Fabrication shops that weld small batches cannot find enough welders and will not fence off a robot cell. We want to sell them a collaborative MIG welding robot on a push cart, complete with its welding equipment.

1. Volume is 300 a year, at a middle price.
2. The arm carries 5 kg, including everything fixed to its flange, at a reach of 919 mm, and nearer in it can set the torch at any angle.
3. Free moves reach at least 1 m/s. Positions repeat within ±0.1 mm.
4. It welds at 350 A, 60% duty, from 380 V three-phase, with 0.8 to 1.2 mm wire on 15 kg, 270 mm spools to EN ISO 544.
5. People work beside it without a fence (ISO/TS 15066). It holds its pose when power fails, and a trapped person can be freed.
6. A welder without programming skills teaches a seam by leading the torch by hand, with the controls at that hand.
7. One person pushes the complete set through a 900 mm doorway and over hoses. It weighs at most 230 kg and stays put while welding.
8. The arm must also work standing on flat steel work next to the cart, without drilling. Two people carry it there with its foot and tool: 35 kg at most.
9. The tool interface is ISO 9409-1-50-4-M6.
10. The arm is IP54 and runs on 48 V DC at about 225 W. Welding current must never return through it.
11. Drives, joints and leads can be reached for repair without scrapping a housing.

We have machining, sheet-metal, welding and finishing shops. Outside suppliers offer castings, forgings, extrusions, mouldings, rubber, printed parts, circuit boards, motors, gears and welding equipment.

The designer's answer:

## What the stretched arm asks of each joint

Any torch angle needs six axes. The main static case is the arm held out level with 5 kg centred 212 mm beyond the flange. The load then hangs 1.12 m from axis 2: 5 × 9.81 × 1.12 = 55 N·m. The arm's own weight adds about 62, so axis 2 holds about 117 N·m.

| Axis | Holds, N·m | Motor × ratio × 0.7 | Reducer, average limit | Joint rating | Brake × ratio |
|---|---|---|---|---|---|
| 1 | none on level ground | 157 | 140 | 125 | 208 |
| 2 | 117 | 157 | 140 | 125 | 208 |
| 3 | 59 | 63 | 64 | 63 | 84 |
| 4 | 20 | 35 | 39 | 24 | 30 |
| 5 | 16 | 35 | 39 | 24 | 30 |
| 6 | 6 | 17.5 | 11 | 7.8 | 20 |

Axis 6 assumes all 5 kg at the torch's 124 mm offset. On axes 1 and 2 the board's continuous 15 A, not the motor's 18.4 A, sets the limit: 157 × 15 / 18.4 = 128 N·m. Axis 1 carries the 117 N·m as tilt on its reducer's crossed roller bearing.

## Main choices

| Question | Chosen | Rejected |
|---|---|---|
| Holding the foot | three switchable magnets | bolts: the work would need drilling |
| Shoulder and elbow | heads side by side | forks: their root blocks the fold |
| Axis 2 reducer | strain wave size 25, 160:1 | size 20: its average limit is 64 N·m, and 117 is needed |
| Feeling contact | torque sensor at each output | motor current: a 30% drive loss is 35 N·m, or 38 N at 0.92 m, and hides a touch |
| Power through joints | twisting harness in hollow shafts | slip rings: ±360° does not need them |
| Link housings | sand castings | milling from solid: closed, curved hollows waste most of the block |

## Reach, and room to fold

Both limbs are 400 mm long, with a 50 mm offset at the elbow. The upper arm stands 94 mm beside the arm's plane, so the forearm folds past it. From axis 2 to the flange centre the arm reaches √((403 + 403 + 103.5)² + 136²) = 920 mm.

The upper arm's middle is a Ø92 tube with a Ø85 bore. At axis 2's 170 N·m peak its bending stress is 170,000 / 20,700 = 8 MPa, so strength does not govern it.

## One drive layout, four sizes

Each joint is a cartridge: torque sensor, reducer, frameless motor, bearing, brake, encoders and drive board. It is built on the bench, then screwed into its link. Axes 1 and 2 share size 25, axis 3 takes size 20, axes 4 and 5 size 17, and axis 6 size 14.

At 180°/s the size 25 motor turns 30 × 160 = 4,800 rpm. Brakes are spring-applied and hold without power. The output encoder reads 19 bits, a step of 2π × 920 / 524,288 = 0.011 mm at full reach.

The sensor is a 7075 ring on four spokes, and it also carries the link's bending. With 16 mm spokes in size 25, I estimate 155 MPa in their radii at peak torque and full tilt, against an endurance of 160. That is too close where a break drops the limb past its brake, so they are 20 mm wide, and the smaller sizes have at least the same quarter more. The stress falls about as the width grows: 155 × 16 / 20 = 124 MPa. The ring's screws stand 26° from each spoke, because at an even 22.5° they would break into the slots of size 25. The wider spokes leave about (16 / 20)² = 0.64 of the signal, and 0.59 in size 14; the contact tests must show that this is enough. The spokes still need a fatigue test.

## A cart that neither tips nor lets go

The arm stands at the front and the welder behind it. Tipping is closest with the arm stretched sideways, over the line from castor to rear wheel. The welder and deck alone then resist with (48.5 × 0.31 + 40 × 0.25) × 9.81 = 246 N·m, against 117 held and 170 at axis 2's peak. Total-lock castors stop both rolling and swivelling.

The magnets stand on a 165 mm radius. If one resists 170 N·m about the other two, it pulls 170 / 0.2475 = 690 N, against a 300 kg (2.9 kN) rating on thick steel. The deck is 8 mm thick to carry their flux, which makes it about 40 kg. The bars joining the magnets are stainless, so they draw little flux away.

## Keeping 350 A out of the arm

A 6 mm phenolic plate separates the foot from the magnetic base. Glass-epoxy dowels and bolt bushes, and silicone caps over the bolt heads, close the other paths across that joint. At the tool, the torch sits in a phenolic sleeve with a 4 mm wall.

## Pieces and how they are made

| Pieces | Material | Process and what it asks |
|---|---|---|
| Base and six link housings | A356 | sand cast round one core, milled, painted; link walls from 3.4 mm |
| Arm tube | 6061 | turned from tube, painted |
| Link covers | PC-ABS V0 | injection moulded; 2.5 mm walls, 0.6° draft in the screw wells |
| Rotor shafts, torque sensors | 7075-T6 | turned, milled |
| Motor housings, heat spreaders, couplings, flange, handle, torch holder | 6061-T6 | turned or milled; dowels locate joints |
| Lip rings; cable grips | NBR; EPDM | pressed |
| Gaskets | EPDM | laser cut; feet limit the squeeze to a fifth |
| Handle face | PA12 | powder printed; sealing ends and bosses in one piece without a mould |
| Insulating plate; sleeve | phenolic laminate | laser cut, char sanded off; turned and slit |
| Deck, shelf, brackets | S235 | laser cut, welded, powder coated |
| Posts, braces, members | S235 tube | sawn, welded |
| Magnet side bars | stainless 304 | laser cut, bent |

The base's Ø21 bolt bosses freeze later than its 4.5 mm wall: their moduli are 21 / 4 = 5.3 and 4.5 / 2 = 2.3 mm. The foundry sets iron chills against them.

Welder, feeder, controller, pendant, torch, reducers, motors, brakes, encoders, magnets and wheels are bought.

## Leads that turn with the joints

The arm draws 225 / 48 = 4.7 A, within an 8 A motor rail. Brakes and logic have their own rails, so a stop drops the brakes while the logic stays alive. A key and the enabling switch then release one chosen brake to free a person.

A six-wire harness runs from board to board through the output tubes. Rubber grips at both ends of each tube keep the twist off the plugs. How long the wires last at a full turn each way needs a twist test.

The torch conduit is Ø34 and runs outside the arm, sliding in two Ø38 guides. A loop on the deck pays out about 300 mm. To stop the conduit wrapping, the controller holds axes 4 to 6 within half a turn.

## Teaching at the torch

A handle between flange and torch holder carries a screen and eleven keys. One unbroken rubber sheet lies between keys and switches. A button on the flange ring enables hand guiding.

## Assembly and service

Weld and coat the cart, fit its wheels, then screw down controller, feeder and welder. Build the magnetic base. Join the links from the base outward, plug in the harnesses through the open covers, and close the covers. Bolt the arm down, then fit handle, bracket and torch. For repair, open the covers, unplug the harness and part the links at their screw rings; the cartridge then comes out whole. Axis 1's screws and coupler are reached from under the foot, so for that joint the arm is unbolted first. Axis 6's screws lie behind the tool flange, and its drive comes out before axis 5's screws can be reached.

## Check against the brief

1. **300 a year, middle price:** the processes suit the volume; not costed.
2. **5 kg at 919 mm:** reach met at 920 mm. Static load not yet shown on axes 2 to 4: with the wrist turned so that its 136 mm offset and the torch's 124 mm lengthen the lever, they hold about 120 of 125, 62 of 63 and 23 of 24 N·m, and the arm's own share is an estimate. Its parts must be weighed and the sums repeated; a joint over its rating needs lighter links or a stronger drive. The conduit's pull comes on top and is to be tested; it comes only with the torch, and with that alone the stretched axis 3 holds 42 N·m, not 59. **Torch angle:** six axes allow it; the conduit's bends are to be tested.
3. **Speed:** met; 180°/s gives 2.9 m/s at 920 mm. Long fast work at full stretch shortens the life of the reducers of axes 2 and 3, because their ratings at 2,000 rpm are 87 and 52 N·m; their life over the expected duty must still be worked out. **±0.1 mm:** to be tested.
4. **Welding supply and spool:** met by the bought welder, feeder and spool hub. The air-cooled torch is rated for 350 A, but its duty at that current is to be confirmed.
5. **Holding without power:** met; every brake exceeds its static load. **Release:** provided, with or without mains. In a power failure the mains supply can open no brake, so the controller has a battery for itself, the pendant and the logic rail and, through the release key alone, for the brake rail. Its 48 V and 1.2 Ah make 58 Wh; fast discharge leaves about half, which feeds an estimated 100 W for 17 minutes. **Contact forces:** to be tested.
6. **Hand teaching:** provided; to be tried with welders.
7. **Doorway:** met at 801 mm over axle end and cable hook. **Pushing by one person, and over hoses:** to be tested; the Ø125 front castors decide it. **Mass:** estimated at 200 to 220 kg; to be weighed. **Staying put:** static tipping met; magnet pull on the coated 8 mm deck to be tested.
8. **On the work:** no drilling needed, but missed: the arm could topple there, because nothing keeps it still until the magnets hold. Each magnet needs a grip sensor for that. To be worked out are its place, the reading that proves a hold on thin or painted work, and a lead that does not bridge the foot's insulation. The magnets' hold on thinner work is to be tested. Arm, base and tool are estimated at 30 kg; to be weighed. The torch lead, not the 5.4 m arm lead, limits the distance.
9. **Tool interface:** met with four M6 on a 50 mm circle, a 31.5 mm centre and a 6 mm pin hole, both H7.
10. **48 V:** met by the control cabinet's 48 V supply. **IP54, 225 W and insulation:** to be tested.
11. **Repair:** met for the link housings, because covers and drives are screwed in. Missed inside a drive: the stator is bonded in its motor housing, so a burnt motor takes that housing with it. A screwed ring must clamp the stator instead; its room beside the windings is to be worked out.

Two more weak spots remain. The arm can reach shelf, controller and deck, so it relies on keep-out zones in the controller. The first base casting must be sectioned at the neck to look for pores.

The model that follows has neither the grip sensors nor the stator ring. The grip sensors, the spokes' fatigue test and the contact force tests hold up its release, because people can be hurt without them.

design.py (build123d, millimetres) builds the pieces and their assembly, and ends with product, the parts list, where each made piece names the folder of its shop programs. Part 1 of 5:

FILE: design.py
"""Six-axis collaborative welding robot on a magnetic base and a push cart, with welder, feeder and controller."""

import math
from collections import defaultdict
from functools import cache
from types import SimpleNamespace as Sizes

from build123d import *


# ---------------------------------------------------------------- axes
SHOULDER_HEIGHT = 355
LINK = 400  # upper arm and forearm
ELBOW_OFFSET = 50
WRIST_OFFSET = 136
FLANGE_REACH = 103.5
ARM_X, ARM_Y = 21, -14  # the foot's place on the cart
POSE = (-4, -27, 69, 11, 126, 72)  # axes 1 to 6, from the upright arm; leaning forward counts positive
RANGES = ((-360, 360), (-160, 150), (-140, 170), (-360, 360), (-360, 360), (-360, 360))  # the arm's own; keep-out zones in the controller guard shelf and deck
SPEED = 180

# ---------------------------------------------------------------- links
WALL, HEAVY_WALLS = 3.4, {"shoulder": 3.7, "upper head": 3.8}  # cast wall; more where the skin slants
COVER_WALL = 2.5
SEAM = 1  # gap between two links, closed by a lip ring
LIP_W, LIP_FOOT, LIP_T, LIP_BEND = 2, 0.9, 1, 0.4  # the ring's lip bends by more than the seam varies
LIP_GROOVE_W, LIP_GROOVE_DEPTH = 2.5, 2
LARGE_LIP, ELBOW_LIP, SMALL_LIP = 114, 104, 84  # each lip runs on a machined face, 2 or more inside its cast edge
LOWER_HEAD_ROOM, UPPER_HEAD_ROOM, WRIST_ROOM = (111, 17), (98, 5), (76, 6)  # bore and depth of the ring that is cast behind that face
FOOT_D, FOOT_H = 150, 30
NECK_D, BASE_H = 118, 104
SHOULDER_SEAM, ELBOW_SEAM = 58, 50  # the seams of axes 2 and 3, from the arm's plane
TUBE_D, TUBE_SIDE = 92, 94  # upper arm, and its distance from the arm's plane
TUBE_FROM, TUBE_TO = 222, 288  # its middle piece, measured from axis 2
FOREARM_D, FOREARM_SEAM = 88, 185  # at axis 4's seam, and that seam's distance from axis 3
FOREARM_TOP_D = 84
WRIST_D, WRIST_SEAM = 92, 58  # housing of axis 6; seam of axis 5, from the forearm's axis
WRIST_HEAD_D = 90
FOREARM_TAIL = 92  # how far the head stands out behind the forearm's axis
WRIST_LOW, WRIST_TOP, WRIST_TOP_D = 62, 75, 86  # housing of axis 6, toward the flange and away from it
CAP_D, CAP_H, CAP_GAP = 80, 4, 1.5
CAP_SPIGOT, CAP_PLAY, CAP_BEAD, CAP_RAMP, CAP_WALL, CAP_FINGER_W, CAP_SLOT = 50, 0.15, 0.4, 0.7, 0.8, 10, 5
CAP_SEAL = (62, 52, 2.2)  # foam, squeezed to the gap
MARK_D, MARK_DEPTH, MARK_AT = 3.5, 0.4, 4  # zero marks beside the seams
FOREARM_BLEND, WRIST_BLEND, TAIL_ROUND = 16, 26, 26

# A link that turns a corner is lofted through a fan of sections, from its head's seam (x = 0) to its limb's end.
# Row: inner outline x, z; outer outline x, z; height above and below the parting; fullness of the outer half in %; tilt.
COLUMN = SHOULDER_HEIGHT - BASE_H - SEAM
SHOULDER_ROWS = (
    (0, 60, 0, -60, 60, 60, 0, 0), (2, 60, 28, -60, 60, 60, 0, 0), (4, 61, 60, -60, 60, 60, 0, 0), (5, 63, 92, -53, 59, 59, 4, 0),
    (6, 66, 112, -32, 57, 57, 8, 0), (6, 70, 118, 2, 55, 55, 9, 0), (6, 78, 117, 42, 54, 54, 6, 0), (6, 94, 113, 82, 53, 53, 2, 0),
    (6, 120, 110, 120, 52, 52, 0, 0), (3, 185, 113, 185, 55, 55, 0, 0), (-1, COLUMN, 117, COLUMN, 59, 59, 0, 0))
LOWER_HEAD_ROWS = (
    (0, 60, 0, -60, 60, 60, 0, 0), (2, 60, 26, -60, 60, 60, 0, 0), (4, 61, 54, -57, 60, 60, 1, 0), (5, 63, 80, -42, 59, 59, 5, 0),
    (5, 67, 95, -10, 58, 58, 8, 0), (5, 74, 98, 30, 56, 56, 7, 0), (3, 90, 95, 72, 53, 53, 4, 0), (-2, 124, 88, 120, 49, 49, 2, 0),
    (-9, 170, 83, 170, 47, 47, 0, 0), (-11, TUBE_FROM, 81, TUBE_FROM, 46, 46, 0, 0))
# The two links at the elbow are drawn on the slant from axis 3 to the middle of their limb's end, which stands tilted by as much.
UPPER_RUN = math.hypot(LINK - TUBE_TO, ELBOW_OFFSET)
UPPER_TILT = math.degrees(math.atan2(ELBOW_OFFSET, LINK - TUBE_TO))
UPPER_HEAD_ROWS = (
    (0, 55, 0, -55, 55, 55, 0, 0), (2, 55, 26, -55, 55, 55, 0, 0), (3, 56, 52, -53, 55, 55, 1, 0), (4, 58, 77, -41, 55, 55, 5, 0),
    (4, 61, 93, -13, 55, 53, 8, 0), (3, 66, 96, 22, 57, 50, 6, 4), (0, 79, 94, 58, 60, 46, 3, 11), (-4, 101, 91, 97, 59, 41, 1, 19),
    (-3, UPPER_RUN, 89, UPPER_RUN, 46, 46, 0, UPPER_TILT))
ELBOW_RUN = math.hypot(FOREARM_SEAM, ELBOW_OFFSET)
ELBOW_TILT = math.degrees(math.atan2(ELBOW_OFFSET, FOREARM_SEAM))
ELBOW_ROWS = (
    (0, 55, 0, -55, 55, 55, 0, 0), (2, 55, 26, -55, 55, 55, 0, 0), (3, 56, 54, -55, 55, 55, 0, 0), (4, 58, 82, -49, 55, 55, 4, 0),
    (5, 60, 101, -30, 55, 54, 8, 0), (5, 64, 107, 2, 56, 52, 9, 2), (5, 72, 106, 40, 57, 49, 6, 6), (5, 90, 102, 80, 56, 46, 3, 11),
    (6, 135, 97, 135, 52, 43, 0, 14), (6, 170, 95, 170, 50, 41, 0, 15), (6, ELBOW_RUN, 94, ELBOW_RUN, 44, 44, 0, ELBOW_TILT))

RIM, RIM_DEPTH, LUG_INSET, LUG_R, LUG_DEPTH = 6, 6, 6.5, 4.6, 12  # flange and screw lugs under a cover
GASKET, GASKET_GAP, COVER_GRIP, COVER_FOOT, DRAFT = 1, 0.8, 3, 5.6, 0.6  # gaskets of 40 Shore A, squeezed by a fifth
WRIST_LUG_PCD, WRIST_LUG_R, WRIST_GRIP = 73, 6, 5.5  # its cover's screws stand along axis 6, under the cap
SPIGOT_D, SPIGOT_L, SPIGOT_BORE, TUBE_BORE, SPIGOT_SCREWS = 82, 14, 72, 85, 6  # upper arm tube
FOOT_PCD, FOOT_SEAT, FOOT_TURN, FOOT_SOCKET_Z = 133, 14, 12, 16  # four M8; the socket lies between two of them
FOOT_HOLE, FOOT_POCKET, FOOT_SPOT, FOOT_SOCKET_THREAD = 10, 16, 20, (16, 1.5)
FOOT_WALL, FOOT_BOSS_D, FOOT_BOSS_H = 4, 21, 62
FOOT_WASHER, FOOT_WASHER_D, FOOT_BUSH_D, FOOT_BUSH_T, FOOT_CAP_T, FOOT_CAP_GRIP = 1.6, 14, 14.2, 2, 0.85, 0.2
FOOT_DOWEL, FOOT_DOWEL_TURNS, FOOT_DOWEL_BOSS = 8, (90, 255), 15  # unevenly spaced, so that the foot fits one way
EARTH_TURN, EARTH_Z = 8, 25  # two screws above the socket

# ---------------------------------------------------------------- drives
HOUSING_FLANGE, PILOT, BOARD_T = 3, 3, 1.6
SHAFT_GRIP, COIL_GAP, BEARING_LIP, INPUT_HOLE, INPUT_SPOT = 12, 2, 1.5, 3.2, 5
SENSOR_RELIEF, SENSOR_FILLET, SPOKE_RELIEF, SPOKE_RUN_OUT = 1.5, 1.2, 0.5, 3  # under and over the spokes; each relief ends in a radius
SENSOR_SPIGOT, SPOKES, SPOKE_TURN, RIM_SCREW_TURN, DOWEL_TURN = 2, 4, -22.5, 26, 22.5  # a rim screw on each side of a spoke, turned so far from it
POST_OVER, POST_TURN, GUIDE_TURNS, GUIDE_DEPTH = 10, 80, (140, 345), 5  # the standoffs reach so far past the brake; two dowels between them locate the heat spreader
SPREADER_T, SPREADER_RELIEF, SPREADER_LIP, PIN_ROOM, THERMAL_T, THERMAL_GAP = 6.5, 1.3, 0.8, 3, 0.5, 0.4  # the pad is squeezed by a fifth
READER_T, READER_TURN, READ_HEAD, TURN_COIL = 1, 30, (2.2, 4, 0.9), (4, 10, 4)  # the heads stand 0.4 from the rings, the coil 0.7 beside the motor's
RING_HUB, RING_WEB, RING_SEAT, RING_FACE, RING_NECK, RING_SCREW = 3.4, 0.8, 1.4, 3.7, 6.9, 2  # encoder rings, from the rotor shaft's end
TUBE_BEARING_W, HARNESS_X, SENSOR_LEAD_X, SENSOR_LEAD_D, ENCODER_LEAD_D, BRAKE_LEAD_D = 4, -1.4, 2.2, 1.6, 1.4, 1.4
GRIP_T, GRIP_GROOVE, GRIP_LIP, GRIP_NOSE, GRIP_OVER, GRIP_HOLE = 4, 0.7, 1, 0.9, 0.2, 0.85  # a grip is so much larger a side than its groove, and its holes this share of their cables
TUBE_HEAD, KEEP_SCREW_L, KEEP_SUNK = 1.5, 8, 0.1
NOTCH_W, NOTCH_DEPTH = 11, 7.5
TIGHT, SLIP, DOWEL_D, DOWEL_DEPTH, SMALL_DOWEL, SMALL_DOWEL_L = -0.02, 0.05, 4, 7, 3, 8
DOWEL_TIGHT, DOWEL_SLIP = DOWEL_D + TIGHT, DOWEL_D + SLIP


def drive(**given):
    """One size of joint. z points to its output, and z = 0 is the face of the reducer's flange."""
    d = Sizes(**given)
    d.stack_top = d.in_z - 3.5
    d.stack_end = d.stack_top - d.stack
    d.wall_top = d.stack_end - d.coil_ends - COIL_GAP
    d.bearing_floor = d.wall_top - d.bearing_w - d.wave.high
    d.wall_end = d.bearing_floor - BEARING_LIP
    d.brake_end = d.wall_end - d.brake_l
    d.shaft_end = d.brake_end - 4
    d.post = d.brake_l + POST_OVER
    d.spreader_z = d.wall_end - d.post
    d.board_z = d.spreader_z - SPREADER_T - THERMAL_GAP
    d.reader_d = d.ring_d + 11
    d.top = d.out_z + d.sensor_t
    d.hub_top = d.top - SPOKE_RELIEF
    d.tube_body = d.tube + 1
    # The face that the next link is screwed to; sunk is how far it reaches into that link.
    d.face = Sizes(d=d.sensor_d, sunk=d.top + HOUSING_FLANGE - d.recess - SEAM, plate=d.plate, bore=d.hub_d + 3, pcd=d.rim_pcd, screw=d.rim_screw, screw_l=d.rim_screw_l,
                   turns=[SPOKE_TURN + k * 360 / SPOKES + side * RIM_SCREW_TURN for k in range(SPOKES) for side in (1, -1)], dowel=d.dowel, dowel_turn=DOWEL_TURN)
    return d


# A harness socket: width, height, depth, how far its plug stands out, the plane of its mouth, the room (x, y, width, length) for its pins under the board, and its pegs (x, y, diameter).
MICRO_FIT = Sizes(name="Molex Micro-Fit 3.0, 6 poles, 8.5 A, for 0.05 to 0.82 mm2", w=9.9, h=7.4, deep=9.9, out=7.7, mouth=Plane((0, 6.3, 3.7), (-1, 0, 0), (0, 1, 0)),
                  pins=[(0, -1.8, 10, 11.5)], pegs=[(0, 1.8, 3)])
NANO_FIT = Sizes(name="Molex Nano-Fit, 6 poles, 8 A, for 0.13 to 0.52 mm2", w=8.5, h=6.1, deep=9.6, out=6, mouth=Plane((1.4, 0, 9.6), (0, 1, 0), (0, 0, 1)),
                 pins=[(0.8, 0, 7, 8)], pegs=[])
BIG_TAIL = dict(family="large", in_screw=3, tail=20, tail_bore=16, flats=18.4, tube=14, tube_bore=10, journal=12, tube_bearing="6701", tube_bearing_d=18, keep_screw=2.5, bearing="6804", bearing_d=32, bearing_w=7, lip_d=26,
                wave=Sizes(d=31.6, bore=26.4, t=0.4, high=1.6), brake_d=60, brake_pcd=52, small_screw=3, stud=4.5, post_pcd=68, board_d=76, ring_d=40, ring_screw_l=10,
                lead_r=33.2, lead_hole=5, dowel=DOWEL_D, dowel_l=12, harness_d=4, plug=MICRO_FIT, motor_pins=[(0, -5.9, 12, 5), (6.5, 4.2, 3.5, 3.5), (-6.5, 4.2, 3.5, 3.5)])
SMALL_TAIL = dict(family="small", in_screw=3, tail=15, tail_bore=12, flats=13.8, tube=10, tube_bore=8, journal=10, tube_bearing="6700", tube_bearing_d=15, keep_screw=2, bearing="6802", bearing_d=24, bearing_w=5, lip_d=18,
                  wave=Sizes(d=23.6, bore=19.8, t=0.3, high=1.2), brake_d=43, brake_pcd=37, small_screw=2.5, stud=4, post_pcd=50, board_d=57, ring_d=30, ring_screw_l=8,
                  lead_r=24, lead_hole=4.5, dowel=SMALL_DOWEL, dowel_l=SMALL_DOWEL_L, harness_d=3.2, plug=NANO_FIT, motor_pins=[(0.8, 0, 4.5, 8)], brake_l=10, brake_screw_l=10)
# gear_nm: the reducer's rating at 2000 rpm, its limit on average and its repeated peak; welding turns the motors at under 200 rpm, where the limit on average counts.
# rated, peak: the joint's, within those limits and within motor x ratio x 0.7 at the board's current (15 A without a break on the large one).
# Stretched out with 5 kg at the torch holder's centre, 212 mm beyond the flange, axes 2 to 5 hold 117, 59, 20 and 16 N m; with the torch alone, 91, 42, 12 and 9.
# Size 25 is ordered with a flange of 110 in place of the stock 115, which the base's neck has no room for
SIZE_25 = drive(size=25, ratio=160, gear="high-torque", gear_nm=(87, 140, 229), rated=125, peak=170, motor_nm=1.4, amps=18.4, brake_nm=1.3,
                od=110, flange=9, pcd=102, count=12, screw=4, screw_l=20, body=90, depth=27.5, bore=29, recess=0, seat_ring=10,
                out_z=21, out_d=76, out_pcd=57, out_count=12, out_screw=4, out_screw_l=16, in_z=-33.5, in_d=42, in_pcd=35.5, in_standard="ISO4762",
                stator=85, stack=13, coil_ends=5.5, gap_d=63, rotor_bore=51, stator_rim=2.2, lead_d=4.3, brake_l=15, brake_screw_l=16,
                sensor_d=92, sensor_t=12, hub_d=65, spoke_w=20, slot_w=4, band=3.5, rim_pcd=84, rim_screw=5, rim_screw_l=16, plate=6,
                grams=(1150, 340, 150, 164, 168, 120, 215), **BIG_TAIL)
SIZE_20 = drive(size=20, ratio=120, gear="high-torque", gear_nm=(52, 64, 113), rated=63, peak=100, motor_nm=0.75, amps=7.4, brake_nm=0.7,
                od=95, flange=8, pcd=84, count=12, screw=3, screw_l=16, body=74, depth=25.5, bore=21, recess=0, seat_ring=8,
                out_z=19, out_d=62, out_pcd=46, out_count=8, out_screw=4, out_screw_l=16, in_z=-31.5, in_d=34, in_pcd=27.5, in_standard="ISO4762",
                stator=70, stack=10, coil_ends=5, gap_d=51, rotor_bore=40, stator_rim=2, lead_d=3.9, brake_l=10, brake_screw_l=10,
                sensor_d=77, sensor_t=11.5, hub_d=54, spoke_w=14, slot_w=3, band=3, rim_pcd=69, rim_screw=4, rim_screw_l=16, plate=6,
                grams=(770, 230, 110, 89, 103, 72, 145), **BIG_TAIL)
SIZE_17 = drive(size=17, ratio=100, gear="standard", gear_nm=(24, 39, 54), rated=24, peak=54, motor_nm=0.5, amps=4.1, brake_nm=0.3,
                od=80, flange=7, pcd=74, count=12, screw=3, screw_l=16, body=64, depth=28.5, bore=19, recess=22, seat_ring=8,
                out_z=20, out_d=54, out_pcd=40, out_count=12, out_screw=3, out_screw_l=14, in_z=-35.5, in_d=32, in_pcd=25.5, in_standard="ISO4762",
                stator=60, stack=10, coil_ends=4.5, gap_d=43, rotor_bore=33, stator_rim=1.8, lead_d=3,
                sensor_d=66, sensor_t=10.5, hub_d=47, spoke_w=11.5, slot_w=3, band=2.5, rim_pcd=59, rim_screw=4, rim_screw_l=16, plate=6,
                grams=(530, 160, 75, 64, 72, 50, 80), **SMALL_TAIL)
SIZE_14 = drive(size=14, ratio=100, gear="standard", gear_nm=(7.8, 11, 28), rated=7.8, peak=28, motor_nm=0.25, amps=3.4, brake_nm=0.2,
                od=74, flange=7, pcd=64, count=8, screw=3, screw_l=16, body=54, depth=26, bore=14, recess=24, seat_ring=8,
                out_z=19, out_d=45, out_pcd=34, out_count=8, out_screw=3, out_screw_l=14, in_z=-32.5, in_d=27, in_pcd=20.5, in_standard="SMALL HEAD",
                stator=50, stack=8, coil_ends=4, gap_d=35, rotor_bore=26, stator_rim=1.6, lead_d=3,
                sensor_d=57, sensor_t=10.5, hub_d=41, spoke_w=6.5, slot_w=2.5, band=2.5, rim_pcd=51, rim_screw=3, rim_screw_l=12, plate=4.5,
                grams=(380, 115, 55, 40, 43, 33, 75), **SMALL_TAIL)
# Axis 5's coupling brings the screws onto a circle that a driver reaches through the wrist; the seventh place takes the dowel.
WRIST_COUPLING_T, WRIST_COUPLING_ROOM, WRIST_COUPLING_SUNK = 12, 5, 4.5
WRIST_FACE = Sizes(d=72, sunk=SIZE_17.face.sunk + WRIST_COUPLING_T, plate=6, bore=27, pcd=36, screw=4, screw_l=12, turns=[k * 360 / 7 for k in range(1, 7)],
                   dowel=SMALL_DOWEL, dowel_turn=0)
# No driver reaches up the elbow link, so its collar is screwed to axis 4's coupling from outside, with heads painted white
COLLAR_D, COLLAR_L, COLLAR_BORE, COLLAR_END, COLLAR_SCREWS, COLLAR_SCREW_AT, COLLAR_HEAD_SUNK = 78, SIZE_17.face.sunk + SIZE_17.plate, 67, 23, 8, 7.5, 0.7
COLLAR_DOWEL = ((COLLAR_D + COLLAR_BORE) / 4, 0)
# x, y and turn of each socket on a drive board
SOCKETS = {"large": dict(through=(-4.5, 20, 90), link=(9.5, 20, 270), motor=(19, -18, 270), brake=(25, 7.5, 90), sensor=(14, 0, 90), encoder=(25, -3.5, 90)),
           "small": dict(through=(-6, 20, 270), link=(-6, -20, 90), motor=(14, -12.5, 90), brake=(19, 13, 90), sensor=(-17, 0, 90), encoder=(9, 14, 0))}

# ---------------------------------------------------------------- tool; z = 0 is the flange's face
FLANGE_D, FLANGE_T, FLANGE_SPIGOT, FLANGE_BORE, FLANGE_PCD = 90, 13.5, 2, 72, 80.5
RING_L = FLANGE_REACH - WRIST_LOW - SEAM - FLANGE_T
ISO_PCD, ISO_CENTRE, ISO_PIN = 50, 31.5, 6  # ISO 9409-1-50-4-M6; centre and pin hole are H7, and the pin is fast in the tool
PORT_Z, SOCKET_TURN, BUTTON_TURN = -22, 75, 0
FLANGE_DOWEL_TURN = 195
TOOL_BOARD_D, TOOL_BOARD_HOLE, TOOL_BOARD_PCD, TOOL_SPACER, TOOL_NOTCH = 70, 13, 63, 4, (5, 8)  # it lies in the flange ring with its sockets toward the open end
TOOL_SOCKETS = dict(harness=(-4, -22, 270), tool=(-22, 4, 180), button=(16, 17, 0))  # x, y and turn; they lie flat, with the mouth toward their own -Y
HANDLE_D, HANDLE_LOW_D, HANDLE_L, HANDLE_TAPER = 88, 76, 152, (84, 102)
HANDLE_BORE, HANDLE_WALL, HANDLE_PCD = 62, 8, 69
FLAT_X, FLAT_FROM, FLAT_TO = 19, 14.5, 141
POCKET_W, POCKET_FROM, POCKET_TO, POCKET_DEPTH, POCKET_R = 53, 38, 137, 10, 3.2
LEAD_HOLE_Z, LEAD_HOLE_D, LEAD_D = 26, 8, 5
FACE_T, FACE_W, FACE_LOW_W = 4, 76, 66
END_R, END_T, END_RUN, END_SEAL_T, END_GAP = 35, 2.5, 7, 1.5, 1  # a sloping wall closes the bore at each end of the face, on foam that is squeezed by a third
FACE_SCREWS = [(z, side * y, m) for z, y, m in ((19.5, 33, 2.5), (94, 31, 2.5), (136, 30, 2)) for side in (1, -1)]  # the last pair presses the gasket's lower end
FACE_SCREW_L, FACE_THREAD, FACE_FOOT = {2.5: 10, 2: 8}, {2.5: 6, 2: 4}, 1.6
SCREEN_W, SCREEN_H, SCREEN_Z, SCREEN_T = 72, 58, 52, 2.5
KEY, KEY_PITCH, KEY_ROWS = 10, 14, (94, 110, 126)
KEYS = [(z, (k - (len(row) - 1) / 2) * KEY_PITCH, colour) for z, row in zip(KEY_ROWS, (
    ("yellow", "blue", "blue"), ("orange",) * 4, ("green", "blue", "blue", "white"))) for k, colour in enumerate(row)]
KEY_BOARD_W, KEY_BOARD_FROM, KEY_BOARD_TO, KEY_BOARD_GAP = 51, 44, 134, 5.5
KEY_BOARD_SCREWS = [(z, y) for z in (82, 118) for y in (14, -14)]
KEY_BOARD_SOCKET, SCREEN_SOCKET, TAIL_Z, TAIL_SLOT = (-52, 16), (-54, 0), 36, (4, 12)  # both sockets are on the board's back
KEY_SWITCH_H, KEY_PIP, KEY_FLANGE, KEY_FLANGE_T, KEY_BOSS_D = 4.3, 0.6, 12, 0.8, 4.8
MOUNT_T, BRACKET_TURN = 18, 9
BRACKET_T, BRACKET_W, BRACKET_FOOT, BRACKET_SLOT = 26, 26, 14, (8, 76)
TORCH_OUT, TORCH_Z, TORCH_TILT = 124, 297, 8
CLAMP_W, CLAMP_H, CLAMP_HALF, CLAMP_NOSE, CLAMP_GAP = 76, 42, 32, 36, 1.5
CLAMP_SCREWS = [(y, z) for y in (29, -29) for z in (10.5, -10.5)]
FOOT_SCREWS = (12, -12)
SLEEVE_D, SLEEVE_BORE, SLEEVE_RIM_D, SLEEVE_RIM, SLIT = 46, 38, 56, 4, 2
NECK_TUBE_D, NECK_STRAIGHT, NECK_R, NECK_BEND, NECK_END, NOZZLE_D, NOZZLE_L = 21, 140, 150, 30, 36, 18, 70

# ---------------------------------------------------------------- magnetic base; z = 0 is the deck
MAGNET_TURN, MAGNET_R, MAGNET_W, MAGNET_L, MAGNET_H, MAGNET_CAP = -51, 165, 76, 54, 42, 15
BAR_T, BAR_LOW, BAR_H, BAR_BEND_R, BAR_BEND_AT = 4, 4, 36, 5, 131
MAGNET_SCREWS = [(MAGNET_R + x, z) for x in (-14, 18) for z in (12, 32)]
MAGNET_CAP_SCREWS = [(MAGNET_R + x, y) for x in (-16, 16) for y in (-22, 22)]
BAR_WINDOW, BAR_WINDOW_R, BAR_WINDOW_AT, BAR_SCREWS, BAR_SCREW_Z = (58, 14), 3, 40, (-78, 0, 78), 31
BAR_INSIDE = BAR_BEND_AT * math.cos(math.radians(60)) + MAGNET_W / 2 * math.sin(math.radians(60))
PLATE_Z, PLATE_T, PLATE_TIP, PLATE_HOLE, PLATE_EDGE, INSULATOR_T, INSULATOR_D = 22, 20, 122, 80, 2, 6, 156

# ---------------------------------------------------------------- cart
CASTOR_H, PAD_T, DECK_T = 155, 15, 8  # the deck is thick enough to carry the magnets' flux
DECK_Z = CASTOR_H + PAD_T + DECK_T
DECK_W, DECK_FRONT, DECK_REAR, DECK_R, RIM_H, RIM_T = 560, -182, 950, 90, 40, 4
SHELF_W, SHELF_FRONT, SHELF_Z, SHELF_T, SHELF_R = 560, 340, 860, 3, 70
POST_W, POST_L, POST_WALL, TUBE_CORNER, POST_Y = 30, 40, 2, 3, 900
POST_X = SHELF_W / 2 - RIM_T - POST_W / 2
BRACE_Y, BRACE_LEAN = 185, 33
POST_H = SHELF_Z - SHELF_T - DECK_Z
CROSS, DECK_CROSS_Y, SHELF_CROSS_Y = 30, (60, 350, DECK_REAR - 15), (520, DECK_REAR - 15)
CASTOR_X, CASTOR_Y, CASTOR_TURNS, CASTOR_D, CASTOR_W, CASTOR_TRAIL = 168, -115, (30, -25), 125, 36, 30
CASTOR_PLATE, CASTOR_HOLES = (100, 85), (80, 60)
# Each castor's pedal locks wheel and swivel. Released, it swings round under the deck's rim; it is trodden with the castor trailing to the front
PEDAL_PIVOT, PEDAL_SHOE, PEDAL_PIN, PEDAL_TRAVEL = (24, -33), (73, -37), 6, 8
PEDAL_FROM, PEDAL_TO, PEDAL_TOP, PEDAL_W, PEDAL_T = 66, 108, -21, 43, 2.5
WHEEL_D, WHEEL_W, WHEEL_HUB, WHEEL_X, WHEEL_Y = 250, 48, 56, 340, 700
AXLE_D, AXLE_BAR, AXLE_THREAD, LUG_X, LUG_T, LUG_W = 20, 25, 16, 262, 6, 90
GRIP_D, GRIP_Y, GRIP_Z, CHEEK_T = 25, 985, 876, 4
HOOK_Y, HOOK_W, HOOK_TOP, HOOK_LOW, HOOK_OUT, HOOK_T, HOOK_R, HOOK_LIP, HANGER_T = 614, 205, 700, 622, 402, 3, 30, 28, 5
WELDER_AT, WELDER_W, WELDER_L, WELDER_FEET, WELDER_H = Pos(3, 322, DECK_Z), 340, 645, 35, 572
CONTROLLER_AT, CONTROLLER_W, CONTROLLER_L, CONTROLLER_FEET, CONTROLLER_H = Pos(-91, 350, SHELF_Z), 280, 390, 28, 390
FEEDER_AT, FEEDER_W, FEEDER_SIDE = Pos(155, 322, SHELF_Z), 200, 14
SPOOL_AT, SPOOL_D, SPOOL_W, SPOOL_BORE = FEEDER_AT * Pos(-5, 363, 243) * Rot(0, 90, 0), 270, 100, 50.5  # the smallest bore of EN ISO 544
PENDANT_AT, PENDANT_TILT = CONTROLLER_AT * Pos(27, 40, CONTROLLER_H), 17
STRAP_W, STRAP_T, STRAP_Z, CONDUIT_D = 20, 1.5, 160, 34
GUIDE_D, GUIDE_BORE = 46, 38  # the conduit slides in a ring under each strap
# Each unit is screwed down from below, into the threads of its feet
WELDER_FOOT_AT = [(x, y) for x in (-125, 125) for y in (75, 555)]
CONTROLLER_FOOT_AT = [(x, y) for x in (-100, 100) for y in (45, CONTROLLER_L - 45)]
FEEDER_FOOT_AT = [(x, y) for x in (-65, 65) for y in (70, 330)]
DECK_BOLT, SHELF_BOLT, FOOT_THREAD = 8, 6, 14

# ---------------------------------------------------------------- frames of the links
FOOT = Pos(ARM_X, ARM_Y, DECK_Z + PLATE_Z + PLATE_T + INSULATOR_T)
AXIS_1 = FOOT * Rot(0, 0, POSE[0]) * Pos(0, 0, SHOULDER_HEIGHT)
AXIS_2 = AXIS_1 * Rot(POSE[1], 0, 0)
ELBOW = AXIS_2 * Pos(0, -ELBOW_OFFSET, LINK)
AXIS_3 = ELBOW * Rot(POSE[2], 0, 0)
AXIS_4 = AXIS_3 * Pos(0, ELBOW_OFFSET, LINK) * Rot(0, 0, POSE[3])
AXIS_5 = AXIS_4 * Pos(WRIST_OFFSET, 0, 0) * Rot(POSE[4], 0, 0)
AXIS_6 = AXIS_5 * Pos(0, 0, FLANGE_REACH) * Rot(0, 0, POSE[5])
SHOULDER_AT = AXIS_1 * Pos(-SHOULDER_SEAM, 0, 0) * Rot(180, 0, 0)
LOWER_HEAD_AT = AXIS_2 * Pos(-SHOULDER_SEAM - SEAM, 0, 0) * Rot(0, 0, 180)
UPPER_HEAD_AT = ELBOW * Pos(-ELBOW_SEAM - SEAM, 0, 0) * Rot(0, 180, 0) * Rot(-UPPER_TILT, 0, 0)
ELBOW_LINK_AT = AXIS_3 * Pos(-ELBOW_SEAM, 0, 0) * Rot(-ELBOW_TILT, 0, 0)

FLAT_PLANE = Plane((FLAT_X, 0, 0), (0, 0, -1), (1, 0, 0))
FACE_PLANE = FLAT_PLANE.offset(GASKET_GAP)
TORCH_IN_BRACKET = Pos(TORCH_OUT, 0, TORCH_Z - HANDLE_L - MOUNT_T) * Rot(0, -TORCH_TILT, 0)
BRACKET_AT = AXIS_6 * Rot(0, 0, BRACKET_TURN) * Pos(0, 0, HANDLE_L + MOUNT_T)
TORCH_AT = BRACKET_AT * TORCH_IN_BRACKET
MAGNETS_AT = Pos(ARM_X, ARM_Y, DECK_Z) * Rot(0, 0, MAGNET_TURN)

UP = (Align.CENTER, Align.CENTER, Align.MIN)
DOWN = (Align.CENTER, Align.CENTER, Align.MAX)


# ---------------------------------------------------------------- features that many pieces share
PITCH = {2: 0.4, 2.5: 0.45, 3: 0.5, 4: 0.7, 5: 0.8, 6: 1, 8: 1.25, 16: 2}
CLEAR = {2: 2.2, 2.5: 2.9, 3: 3.4, 4: 4.5, 5: 5.5, 6: 6.6, 8: 9}
HEAD = {2: 3.8, 2.5: 4.5, 3: 5.5, 4: 7, 5: 8.5, 6: 10, 8: 13}


def circle_of(pcd, count, start=0):
    return [(pcd / 2 * math.cos(a), pcd / 2 * math.sin(a)) for a in (math.radians(start + k * 360 / count) for k in range(count))]


def at_turns(pcd, turns):
    return [circle_of(pcd, 1, turn)[0] for turn in turns]


def on(z, points):
    return Locations(*[(x, y, z) for x, y in points])


def radial(r, z, count, start=0):
    """Places round the Z axis, each with its own z pointing outward."""
    return [Rot(0, 0, start + k * 360 / count) * Pos(r, 0, z) * Rot(0, 90, 0) for k in range(count)]


def broken(points):
    """The corners of a profile; a third number chamfers that corner."""
    out = []
    for before, p, after in zip([points[-1], *points], points, [*points[1:], points[0]]):
        here = Vector(p[0], p[1])
        ends = [here + (Vector(q[0], q[1]) - here).normalized() * p[2] for q in (before, after)] if len(p) > 2 else [here]
        out += [(v.X, v.Y) for v in ends]
    return out


def outline(points, plane=Plane.XY, radius=0):
    with BuildSketch() as sketch:
        add(Face(Wire.make_polygon(broken(points))))
        if radius:
            fillet(sketch.vertices(), radius)
    face = sketch.sketch.face()
    return plane * (face if face.normal_at().Z > 0 else -face)


def half(points):
    """A half section (radius, z), to revolve about Z."""
    return outline(points, Plane.XZ)


def turned(points):
    return Solid.revolve(half(points), 360, Axis.Z)


def ring(outer, inner, z0, z1, *edge):
    return turned([(inner / 2, z0, *edge), (outer / 2, z0, *edge), (outer / 2, z1, *edge), (inner / 2, z1, *edge)])


def drilled_depth(m, depth):
    return depth + 2 * PITCH[m]


def tapped(m, depth):
    """A blind thread from z = 0 downward, with its tap drill's hole below it."""
    core, deep = (m - PITCH[m]) / 2, drilled_depth(m, depth)
    return turned([(0, 0), (m / 2, 0), (m / 2, -depth), (core, -depth), (core, -deep), (0, -deep - 0.5 * core)])


def dowel_hole(d, depth=DOWEL_DEPTH):
    """Blind, from z = 0 downward, for half a dowel."""
    return turned([(0, 0), (d / 2, 0), (d / 2, -depth), (0, -depth - 0.3 * d)])


def sunk_head(m):
    return math.ceil(2.24 * m * 4) / 4


def countersunk(m, depth, above=8):
    """The hole for an ISO 10642 screw whose head's top lies at z = 0."""
    head, hole = sunk_head(m) / 2, CLEAR[m] / 2
    return turned([(0, above), (head, above), (head, 0), (hole, hole - head), (hole, -depth), (0, -depth)])


def slab(x0, x1, y0, y1, z0, z1):
    return Solid.make_box(x1 - x0, y1 - y0, z1 - z0, Plane((x0, y0, z0)))


def rod(a, b, d):
    a, b = Vector(a), Vector(b)
    return Solid.make_cylinder(d / 2, (b - a).length, Plane(a, z_dir=b - a))


# ---------------------------------------------------------------- skins
def section(xi, zi, xo, zo, above, below, full, tilt):
    """A closed outline on the chord from the inner to the outer point: an ellipse whose outer half is fuller."""
    middle, half = Vector((xi + xo) / 2, 0, (zi + zo) / 2), Vector((xo - xi) / 2, 0, (zo - zi) / 2)
    across = Vector(0, 1, 0).rotate(Axis((0, 0, 0), half), tilt)
    edges, steps = [], 6
    for high in (above, -below):
        for start, swell in ((0, full / 100), (math.pi / 2, 0)):
            turns = [start + k * math.pi / 2 / steps for k in range(steps + 1)]
            points = [middle + (half * math.cos(t) + across * (high * math.sin(t))) * (1 + swell * math.sin(2 * t) ** 2) for t in turns]
            ways = [across * (high * math.cos(t)) - half * math.sin(t) for t in (turns[0], turns[-1])]
            edges.append(Edge.make_spline(points, ways, parameters=turns, scale=False))
    return Wire(edges)


def even(rows, count=22):
    """Rows at even steps, on curves that pass through the given ones and never overshoot them."""
    steps = [math.dist(a[2:4], b[2:4]) for a, b in zip(rows, rows[1:])]
    rates = [[(v - u) / h for u, v in zip(a, b)] for a, b, h in zip(rows, rows[1:], steps)]
    slopes = [rates[0], *([2 * p * q / (p + q) if p * q > 0 else 0 for p, q in zip(a, b)] for a, b in zip(rates, rates[1:])), rates[-1]]
    out = []
    for i in range(count):
        s, k = i * sum(steps) / (count - 1), 0
        while k < len(steps) - 1 and s > steps[k]:
            s, k = s - steps[k], k + 1
        t, h = s / steps[k], steps[k]
        out.append([(1 + 2 * t) * (1 - t) ** 2 * a + t * (1 - t) ** 2 * h * p + t * t * (3 - 2 * t) * b + t * t * (t - 1) * h * q
                    for a, b, p, q in zip(rows[k], rows[k + 1], slopes[k], slopes[k + 1])])
    return out


@cache
def fan(rows, wall=0):
    """The smooth solid through the rows; with a wall, the room inside it."""
    rows, out = even(rows), []
    for k, row in enumerate(rows):
        before, after = rows[max(k - 1, 0)], rows[min(k + 1, len(rows) - 1)]
        chord = Vector(row[2] - row[0], row[3] - row[1]).normalized()
        inward = Vector(before[3] - after[3], after[2] - before[2]).normalized() if 0 < k < len(rows) - 1 else -chord
        xi, zi, _ = Vector(row[0], row[1]) + chord * wall * (1 + 0.7 * abs(chord.X * chord.Y))
        xo, zo, _ = Vector(row[2], row[3]) + inward * wall
        out.append(section(xi, zi, xo, zo, row[4] - wall, row[5] - wall, *row[6:]))
    return Solid.make_loft(out)


def saddle(part):
    """The edges where the two barrels of a T meet."""
    return part.edges().filter_by(GeomType.BSPLINE)


@cache
def forearm_skin(wall=0):
    """Origin where axes 4 and 5 cross; the head lies along X, the tube hangs along -Z."""
    length = LINK - FOREARM_SEAM - SEAM
    with BuildPart() as skin:
        with Locations(Pos(-FOREARM_TAIL + wall, 0, 0) * Rot(0, 90, 0) * Rot(0, 0, 180)):
            Cylinder(WRIST_HEAD_D / 2 - wall, FOREARM_TAIL - wall + WRIST_SEAM, align=UP)
        fillet(skin.faces().sort_by(Axis.X)[0].edges(), TAIL_ROUND - wall)
        with Locations((0, 0, -length)):
            Cone(FOREARM_D / 2 - wall, FOREARM_TOP_D / 2 - wall - 1, length, align=UP)
        fillet(saddle(skin), FOREARM_BLEND + wall)
    return skin.part


@cache
def wrist_skin(wall=0):
    """Origin where axes 5 and 6 cross; the flange is toward +Z, the forearm toward -X."""
    length, spare = WRIST_OFFSET - WRIST_SEAM - SEAM, 20
    with BuildPart() as skin:
        slope = (WRIST_D - WRIST_TOP_D) / 2 / (WRIST_LOW + WRIST_TOP)
        with Locations((0, 0, -WRIST_TOP - spare)):
            Cone(WRIST_TOP_D / 2 - wall - slope * spare, WRIST_D / 2 - wall + slope * spare, WRIST_LOW + WRIST_TOP + 2 * spare, align=UP)
        with Locations(Pos(-length, 0, 0) * Rot(0, 90, 0)):
            Cone(WRIST_HEAD_D / 2 - wall, WRIST_HEAD_D / 2 - wall - 5, length, align=UP)
        fillet(saddle(skin), WRIST_BLEND + wall)
        split(bisect_by=Plane.XY.offset(WRIST_LOW), keep=Keep.BOTTOM)
        split(bisect_by=Plane.XY.offset(wall - WRIST_TOP))
    return skin.part


# ---------------------------------------------------------------- cast links and their covers
def mouth(origin, out, x_dir, d, kind, drive=None, head=True, mark=None, lip=0, face=None, room=None, clear=0):
    """An open end of a link, with z pointing out of it. A "seat" holds a drive; a "plate" is screwed along the axis to a face on a drive's output;
    a "collar" takes axis 4's coupling and a "socket" the upper arm's tube. mark: the angle of its zero mark. lip: the size of the lip ring that it carries.
    room: bore and depth of a ring before a plate. clear: how deep a seat's bore runs on, through the cover's lugs."""
    return Sizes(at=Plane(origin, x_dir, out).location, d=d, kind=kind, drive=drive, head=head, mark=mark, lip=lip, face=face or drive and drive.face, room=room, clear=clear)


def head_mouth(rows, kind, drive, mark, **more):
    return mouth((0, 0, 0), (-1, 0, 0), (0, 0, 1), 2 * rows[0][1], kind, drive, mark=mark, **more)


def limb_mouth(rows, kind, drive=None, mark=None, lip=0):
    xi, z, xo, _, r, _, _, tilt = rows[-1]
    return mouth(((xi + xo) / 2, 0, z), Vector(0, 0, 1).rotate(Axis.X, tilt), (1, 0, 0), 2 * r, kind, drive, head=False, mark=mark, lip=lip)


def cover_plane(a, b):
    """Through two points (x, z) of the side view."""
    return Plane((a[0], 0, a[1]), (b[0] - a[0], 0, b[1] - a[1]), (b[1] - a[1], 0, a[0] - b[0]))


def both_sides(*stations):
    return [(u, side) for u in stations for side in (1, -1)]


LINKS = {
    "shoulder": Sizes(skin=lambda wall=0: fan(SHOULDER_ROWS, wall), cover=cover_plane((58, -60), (110, 105)), lugs=both_sides(34, 88, 130),
                      mouths=(head_mouth(SHOULDER_ROWS, "seat", SIZE_25, 90, lip=LARGE_LIP, clear=-SIZE_25.wall_end), limb_mouth(SHOULDER_ROWS, "seat", SIZE_25, 0, LARGE_LIP))),
    "lower head": Sizes(skin=lambda wall=0: fan(LOWER_HEAD_ROWS, wall), cover=cover_plane((48, -60), (90, 112)), lugs=both_sides(16, 84, 138),
                        mouths=(head_mouth(LOWER_HEAD_ROWS, "plate", SIZE_25, 90, room=LOWER_HEAD_ROOM), limb_mouth(LOWER_HEAD_ROWS, "socket"))),
    "upper head": Sizes(skin=lambda wall=0: fan(UPPER_HEAD_ROWS, wall), cover=cover_plane((46, -55), (92, 76)), lugs=both_sides(28, 100),
                        mouths=(head_mouth(UPPER_HEAD_ROWS, "plate", SIZE_20, 270 - UPPER_TILT, room=UPPER_HEAD_ROOM), limb_mouth(UPPER_HEAD_ROWS, "socket"))),
    "elbow link": Sizes(skin=lambda wall=0: fan(ELBOW_ROWS, wall), cover=cover_plane((46, -55), (102, 88)), lugs=both_sides(30, 108),
                        mouths=(head_mouth(ELBOW_ROWS, "seat", SIZE_20, 270 - ELBOW_TILT, lip=ELBOW_LIP), limb_mouth(ELBOW_ROWS, "collar", SIZE_17, 0, SMALL_LIP))),
    "forearm": Sizes(skin=forearm_skin, cover=cover_plane((-64, 45), (-64, -45)), lugs=both_sides(18, 72),
                     mouths=(mouth((WRIST_SEAM, 0, 0), (1, 0, 0), (0, 0, -1), WRIST_HEAD_D, "seat", SIZE_17, mark=90),
                             mouth((0, 0, FOREARM_SEAM + SEAM - LINK), (0, 0, -1), (1, 0, 0), FOREARM_D, "seat", SIZE_17, head=False, mark=0))),
    "wrist": Sizes(skin=wrist_skin, cover=cover_plane((-46, -52), (46, 22)), lugs=None,
                   mouths=(mouth((WRIST_SEAM + SEAM - WRIST_OFFSET, 0, 0), (-1, 0, 0), (0, 0, 1), WRIST_HEAD_D, "plate", SIZE_17, head=False, mark=90, lip=SMALL_LIP, face=WRIST_FACE, room=WRIST_ROOM),
                           mouth((0, 0, WRIST_LOW), (0, 0, 1), (-1, 0, 0), WRIST_D, "seat", SIZE_14, mark=90))),
}
BASE_MOUTH = mouth((0, 0, BASE_H), (0, 0, 1), (1, 0, 0), NECK_D, "plate", SIZE_25, mark=-FOOT_TURN)
RING_MOUTH = mouth((0, 0, -FLANGE_T - RING_L), (0, 0, -1), (1, 0, 0), FLANGE_D, "plate", SIZE_14, mark=90, lip=SMALL_LIP)
SPOT = 1.5  # depth of the faces that are milled into a seat or behind a plate


def mouth_wall_span(m):
    d = m.drive
    if m.kind == "seat":
        return SPOT - d.recess, -d.recess - d.seat_ring
    if m.kind == "plate":
        return PILOT - m.face.sunk, -m.face.sunk - m.face.plate - SPOT
    return 1, -(COLLAR_END if m.kind == "collar" else SPIGOT_L + 1)


def mouth_wall(m, top, end):
    """A ring or disc that is cast across a mouth."""
    return m.at * rod((0, 0, top), (0, 0, end), m.d - 2 if m.head else m.d + 12)


def mouth_steps(m):
    """The bores of a mouth from the outside in: (diameter, depth at which it ends)."""
    d = m.drive
    if m.kind == "seat":
        return [(d.od + 1.5, d.recess)] * bool(d.recess) + [(d.body + 4.2, d.recess + d.seat_ring)]
    if m.kind == "plate":
        return [(m.face.d, m.face.sunk), (m.face.bore, m.face.sunk + m.face.plate + SPOT)]
    if m.kind == "collar":
        return [(COLLAR_D, COLLAR_L), (COLLAR_BORE, COLLAR_END)]
    return [(SPIGOT_D, SPIGOT_L + 1)]


def mouth_bore(m, stock=0):
    """Finished, with a lead-in at the fit; as cast, the narrowest bore less its stock."""
    steps = mouth_steps(m)
    if stock:
        return m.at * rod((0, 0, 2), (0, 0, -steps[-1][1] - 0.5), steps[-1][0] - 2 * stock)
    points, z = [(0, 2)], 2
    for d, deep in steps:
        points += [(d / 2, z), (d / 2, z := -deep - 0.5 * (deep == steps[-1][1]))]
    r, edge = mouth_lead_in(m)
    bore = turned([*points, (0, z)]).fuse(turned([(0, edge + 0.2), (r + 0.7, edge + 0.2), (r - 0.3, edge - 0.8), (0, edge - 0.8)]))
    if m.kind == "plate":
        bore = bore.fuse(rod((0, 0, -m.face.sunk - m.face.plate), (0, 0, z), spot_d(m.face)))
    return m.at * bore


def spot_d(face):
    return face.pcd + HEAD[face.screw] + 1.5


def mouth_lead_in(m):
    """Radius and height of the edge at which the mating part enters."""
    if m.kind == "seat":
        return mouth_steps(m)[-1][0] / 2, -m.drive.recess
    return mouth_steps(m)[0][0] / 2, PILOT - m.face.sunk if m.kind == "plate" else 0


def cross_screws(m):
    """The countersunk screws across a collar or a socket, in the mouth's frame."""
    if m.kind == "collar":
        return radial(m.d / 2 - COLLAR_HEAD_SUNK, -COLLAR_SCREW_AT, COLLAR_SCREWS, 180 / COLLAR_SCREWS)
    return radial(TUBE_D / 2 - 2, -SPIGOT_L / 2, SPIGOT_SCREWS, 30)


SOCKET_DOWEL = radial(TUBE_D / 2, -SPIGOT_L / 2, 1)[0]  # across each end of the upper arm's tube; the two set axes 2 and 3 parallel


def lip_seat(size):
    return size - 2 * LIP_W


def plate_holes(face):
    """Diameter and places of the holes in a plate, in its mouth's frame."""
    return (CLEAR[face.screw], at_turns(face.pcd, [-turn for turn in face.turns])), (face.dowel + 0.1, at_turns(face.pcd, [-face.dowel_turn]))


def zero_marks(m):
    """The marks on the two sides of a seam face each other when the axis is at 0."""
    return [] if m.mark is None else radial(m.d / 2, -MARK_AT, 1, m.mark)


def mouth_holes(m):
    d = m.drive
    if m.kind == "seat":
        holes = [rod((x, y, 1 - d.recess), (x, y, -d.recess - d.seat_ring - 0.5), d.screw) for x, y in circle_of(d.pcd, d.count, 180 / d.count)]
    elif m.kind == "plate":
        holes = [rod((x, y, 1 - m.face.sunk), (x, y, -m.face.sunk - m.face.plate - 1), size) for size, places in plate_holes(m.face) for x, y in places]
    else:
        pin = rod((*COLLAR_DOWEL, 1 - COLLAR_L), (*COLLAR_DOWEL, -COLLAR_END - 0.5), SMALL_DOWEL + 0.1) if m.kind == "collar" else SOCKET_DOWEL * rod((0, 0, 2), (0, 0, -7), DOWEL_SLIP)
        holes = [pin, *[at * countersunk(4, 8) for at in cross_screws(m)]]
    if m.lip:
        holes.append(ring(lip_seat(m.lip) + 2 * LIP_GROOVE_W, lip_seat(m.lip), -LIP_GROOVE_DEPTH, 1))
    if m.clear:
        holes.append(rod((0, 0, -d.seat_ring - 2), (0, 0, -m.clear), mouth_steps(m)[-1][0]))
    mark = turned([(0, 1), (MARK_D / 2, 1), (MARK_D / 2, -MARK_DEPTH), (0, -MARK_DEPTH - 0.3 * MARK_D)])
    return [m.at * hole for hole in holes + [at * mark for at in zero_marks(m)]]

@cache
def rim(name, inset):
    """Points round the edge of a link's cover, in the cover's plane, moved inward by the inset."""
    link, count = LINKS[name], 48
    cut = link.skin().intersect(Face.make_rect(900, 900, link.cover))
    edge = max(cut.faces(), key=lambda f: f.area).outer_wire()
    points = [link.cover.to_local_coords(edge.position_at(k / count)) for k in range(count)]
    if sum(a.cross(b).Z for a, b in zip(points, points[1:] + points[:1])) < 0:
        points.reverse()
    ways = [(b - a).normalized() for a, b in zip([points[-1], *points], [*points[1:], points[0]])]
    return [Vector(p.X - w.Y * inset, p.Y + w.X * inset) for p, w in zip(points, ways)]


@cache
def lug_places(name):
    """Where the cover's screws pass its plane, with z the way that the cover comes off."""
    plane = LINKS[name].cover
    if name == "wrist":
        return [Location(plane.intersect(Axis((x, y, 0), (0, 0, 1)))) * Rot(180, 0, 0) for x, y in circle_of(WRIST_LUG_PCD, 4, 45)]
    points = rim(name, LUG_INSET)
    spans = list(zip(points, points[1:] + points[:1]))
    return [plane.location * Pos(u, round(next(a.Y + (b.Y - a.Y) * (u - a.X) / (b.X - a.X) for a, b in spans if (a.X - u) * (b.X - u) <= 0 and a.Y * side > 0), 1))
            for u, side in LINKS[name].lugs]


def lugs(name):
    """The same places in the cover's plane."""
    return [tuple(LINKS[name].cover.to_local_coords(at.position))[:2] for at in lug_places(name)]


def lug_r(name):
    return WRIST_LUG_R if name == "wrist" else LUG_R


def screw_seat(name):
    return WRIST_GRIP if name == "wrist" else GASKET_GAP + COVER_GRIP


def rim_face(name, inset):
    return Face(Wire([Edge.make_spline(rim(name, inset), periodic=True)]))


def opening(name):
    """The way in under a cover: the rim's outline less the screw lugs."""
    return rim_face(name, RIM).cut(*[Face(Wire.make_circle(lug_r(name), Plane((u, v, 0)))) for u, v in lugs(name)]).faces()[0]


def above(name, z):
    return LINKS[name].cover.location * slab(-400, 400, -400, 400, z, 400)


@cache
def hollow(name, stock=0):
    """The room inside a link, with its mouths and the opening under its cover."""
    link = LINKS[name]
    with BuildPart() as room:
        add(link.skin(HEAVY_WALLS.get(name, WALL)))
        add(above(name, -RIM_DEPTH), mode=Mode.SUBTRACT)
        add(link.cover.location * Solid.extrude(Pos(0, 0, -RIM_DEPTH - 0.5) * rim_face(name, RIM), (0, 0, RIM_DEPTH + 4)))
        add([at * rod((0, 0, -LUG_DEPTH), (0, 0, 12), 2 * lug_r(name)) for at in lug_places(name)], mode=Mode.SUBTRACT)
        for m in link.mouths:
            add(mouth_wall(m, *mouth_wall_span(m)), mode=Mode.SUBTRACT)
            if m.room:
                bore, depth = m.room
                add(mouth_wall(m, 1, -depth), mode=Mode.SUBTRACT)
                add(m.at * rod((0, 0, 2), (0, 0, -depth - 0.5), bore - 2 * stock))
            add(mouth_bore(m, stock))
    return room.part


def cast_link(name):
    link = LINKS[name]
    with BuildPart() as part:
        add(link.skin())
        add(above(name, 0), mode=Mode.SUBTRACT)
        add(hollow(name), mode=Mode.SUBTRACT)
        for m in link.mouths:
            add(mouth_holes(m), mode=Mode.SUBTRACT)
        add([at * Pos(0, 0, 2) * tapped(3, 9.5) for at in lug_places(name)], mode=Mode.SUBTRACT)
    return part.part


def cover_frame(name):
    """A cover is drawn with +Z the way that it comes off."""
    return Rot(180, 0, 0) if name == "wrist" else LINKS[name].cover.location


def drafted(r, z0, z1=110):
    return turned([(0, z0), (r, z0), (r + (z1 - z0) * math.tan(math.radians(DRAFT)), z1), (0, z1)])


@cache
def cover_room(name):
    """The room inside a cover, less the pillars round its screws."""
    with BuildPart() as room:
        add(LINKS[name].skin(COVER_WALL))
        add(above(name, -2), mode=Mode.INTERSECT)
        add([at * drafted(lug_r(name) + 0.6 * (name == "wrist"), -12) for at in lug_places(name)], mode=Mode.SUBTRACT)
        if name == "wrist":
            add(rod((0, 0, -WRIST_TOP), (0, 0, COVER_WALL + 1 - WRIST_TOP), CAP_SPIGOT))
    return room.part


def cover_holes(name):
    return [at * rod((0, 0, -4), (0, 0, screw_seat(name)), CLEAR[3]) for at in lug_places(name)]


def cover_wells(name):
    return [at * drafted(3, screw_seat(name)) for at in lug_places(name)]


def cover_feet(name):
    """Round each screw the cover stands on the casting, which limits the gasket's squeeze."""
    return [at * rod((0, 0, -6), (0, 0, 6), COVER_FOOT) & (above(name, 0) - above(name, GASKET_GAP)) for at in lug_places(name)]


def cover(name):
    back = cover_frame(name).inverse()
    with BuildPart() as part:
        add(back * LINKS[name].skin())
        add(back * above(name, GASKET_GAP), mode=Mode.INTERSECT)
        add(back * cover_room(name), mode=Mode.SUBTRACT)
        add([back * foot for foot in cover_feet(name)])
        for cavity in (*cover_wells(name), *cover_holes(name)):
            add(back * cavity, mode=Mode.SUBTRACT)
    return part.part


def gasket(name):
    with BuildPart() as part:
        extrude(rim_face(name, 0.3), GASKET, dir=(0, 0, 1))
        extrude(opening(name), GASKET, dir=(0, 0, 1), mode=Mode.SUBTRACT)
        with on(GASKET, lugs(name)):
            Hole(COVER_FOOT / 2 + (1.6 if name == "wrist" else 0.2))
    return part.part


def make_shoulder():
    return cast_link("shoulder")


def make_lower_head():
    return cast_link("lower head")


def make_upper_head():
    return cast_link("upper head")


def make_elbow_link():
    return cast_link("elbow link")


def make_forearm():
    return cast_link("forearm")


def make_wrist():
    return cast_link("wrist")


def make_cover(link):
    return cover(link)


def make_gasket(link):
    return gasket(link)


def wrist_cap_profile():
    """z = 0 is the face that presses on the seal. The bead has a lead-in, and a steeper ramp behind the cover's wall, so that a blade under the rim lifts it."""
    r, edge = CAP_SPIGOT / 2 - CAP_PLAY, -CAP_GAP - COVER_WALL
    bead, bore, crest = CAP_SPIGOT / 2 + CAP_BEAD, r - CAP_WALL, edge - CAP_RAMP * CAP_BEAD
    return [(bore, crest - 1.8), (r - 0.3, crest - 1.8), (bead, crest - 0.4), (bead, crest), (r, edge + CAP_RAMP * CAP_PLAY), (r, 0), (CAP_D / 2, 0),
            (CAP_D / 2, CAP_H, 1.5), (0, CAP_H), (0, 0), (bore, 0)]


CAP_FINGER_R = CAP_SPIGOT / 2 - CAP_PLAY - CAP_WALL / 2
CAP_FINGER_END = math.degrees((CAP_FINGER_W + CAP_SLOT) / 2 / CAP_FINGER_R)


def make_wrist_cap():
    with BuildPart() as part:
        revolve(half(wrist_cap_profile()), Axis.Z)
        with BuildSketch():  # four fingers stay of the spigot
            for k in range(4):
                SlotArc(Edge.make_circle(CAP_FINGER_R, start_angle=k * 90 + CAP_FINGER_END, end_angle=k * 90 + 90 - CAP_FINGER_END), CAP_SLOT)
        extrude(amount=-10, mode=Mode.SUBTRACT)
    return part.part


def base_side(wall=0, past=0):
    """The base's half section; with a wall, that of the room inside it."""
    r, neck = FOOT_D / 2 - wall, NECK_D / 2 - wall
    with BuildSketch(Plane.XZ) as sketch:
        with BuildLine():
            Polyline((r - 0.6, FOOT_H - wall / 2), (r, -past), (0, -past), (0, BASE_H + past), (neck, BASE_H + past), (neck + 2, 62))
            TangentArc((neck + 2, 62), (r - 0.6, FOOT_H - wall / 2), tangent=(2, 62 - BASE_H))
        make_face()
    return sketch.sketch


FOOT_BOLTS = circle_of(FOOT_PCD, 4, 45)
FOOT_SOCKET = radial(FOOT_D / 2 - 1, FOOT_SOCKET_Z, 1)[0]
FOOT_DOWELS = at_turns(FOOT_PCD, FOOT_DOWEL_TURNS)
EARTH_SCREWS = [radial(FOOT_D / 2 - 0.6 * (EARTH_Z - 3) / FOOT_H, EARTH_Z, 1, turn)[0] for turn in (EARTH_TURN, -EARTH_TURN)]
BASE_MOUTH_D, BASE_MOUTH_DEPTH = LOWER_HEAD_ROOM  # room for the reducer's flange and its screw heads


@cache
def base_room(stock=0):
    with BuildPart() as room:
        revolve(base_side(FOOT_WALL + 0.5, 1 + stock), Axis.Z)
        add([rod((x, y, -2 - stock), (x, y, FOOT_BOSS_H + 24), FOOT_BOSS_D) for x, y in FOOT_BOLTS], mode=Mode.SUBTRACT)
        add([rod((x, y, -2 - stock), (x, y, FOOT_BOSS_H), FOOT_DOWEL_BOSS) for x, y in FOOT_DOWELS], mode=Mode.SUBTRACT)
        add(FOOT_SOCKET * rod((0, 0, -7), (0, 0, 0), 24), mode=Mode.SUBTRACT)
        add(BASE_MOUTH.at * rod(*[(0, 0, z) for z in mouth_wall_span(BASE_MOUTH)], FOOT_D), mode=Mode.SUBTRACT)
        add(ring(FOOT_D, BASE_MOUTH_D - 4.5, BASE_H - BASE_MOUTH.face.sunk, BASE_H), mode=Mode.SUBTRACT)
        add(mouth_bore(BASE_MOUTH, stock))
    return room.part


def make_base():
    with BuildPart() as part:
        revolve(base_side(), Axis.Z)
        add(base_room(), mode=Mode.SUBTRACT)
        with Locations((0, 0, BASE_H)):
            Hole(BASE_MOUTH_D / 2, BASE_MOUTH_DEPTH)
        add(mouth_holes(BASE_MOUTH), mode=Mode.SUBTRACT)
        with on(BASE_H, FOOT_BOLTS):
            Hole(FOOT_HOLE / 2)
        with BuildSketch(Plane.XY.offset(FOOT_SEAT)):  # pockets for the bolts' heads, open to the outside
            with PolarLocations((FOOT_PCD + FOOT_POCKET) / 2, 4, 45):
                SlotCenterToCenter(FOOT_POCKET, FOOT_POCKET)
        extrude(amount=BASE_H, mode=Mode.SUBTRACT)
        with Locations(FOOT_SOCKET):  # M16 x 1.5 for the harness socket
            Cylinder(FOOT_SOCKET_THREAD[0] / 2, 11, align=DOWN, mode=Mode.SUBTRACT)
            Cylinder(FOOT_SPOT / 2, 3, align=UP, mode=Mode.SUBTRACT)
        add([at * rod((0, 0, 1), (0, 0, -9), 3) for at in EARTH_SCREWS], mode=Mode.SUBTRACT)
        add([Pos(x, y) * Rot(180, 0, 0) * dowel_hole(FOOT_DOWEL + SLIP) for x, y in FOOT_DOWELS], mode=Mode.SUBTRACT)
    return part.part


def arm_tube_profile():
    length, r, s, b = TUBE_TO - TUBE_FROM, TUBE_D / 2, SPIGOT_D / 2 - 0.02, SPIGOT_BORE / 2
    return [(b, -SPIGOT_L), (s, -SPIGOT_L, 0.8), (s, 0), (r, 0, 0.4), (r, length, 0.4), (s, length), (s, length + SPIGOT_L, 0.8), (b, length + SPIGOT_L),
            (b, length - 4), (TUBE_BORE / 2, length - 4), (TUBE_BORE / 2, 4), (b, 4)]


ARM_TUBE_ENDS = (-SPIGOT_L / 2, TUBE_TO - TUBE_FROM + SPIGOT_L / 2)
ARM_TUBE_HOLES = [at for z in ARM_TUBE_ENDS for at in radial(SPIGOT_D / 2, z, SPIGOT_SCREWS, 30)]
ARM_TUBE_DOWELS = [radial(SPIGOT_D / 2, z, 1, 180)[0] for z in ARM_TUBE_ENDS]


def make_arm_tube():
    with BuildPart() as part:
        revolve(half(arm_tube_profile()), Axis.Z)
        with Locations(*ARM_TUBE_HOLES):
            Hole(2, 7)
        with Locations(*ARM_TUBE_DOWELS):
            Hole(DOWEL_TIGHT / 2, 7)
    return part.part
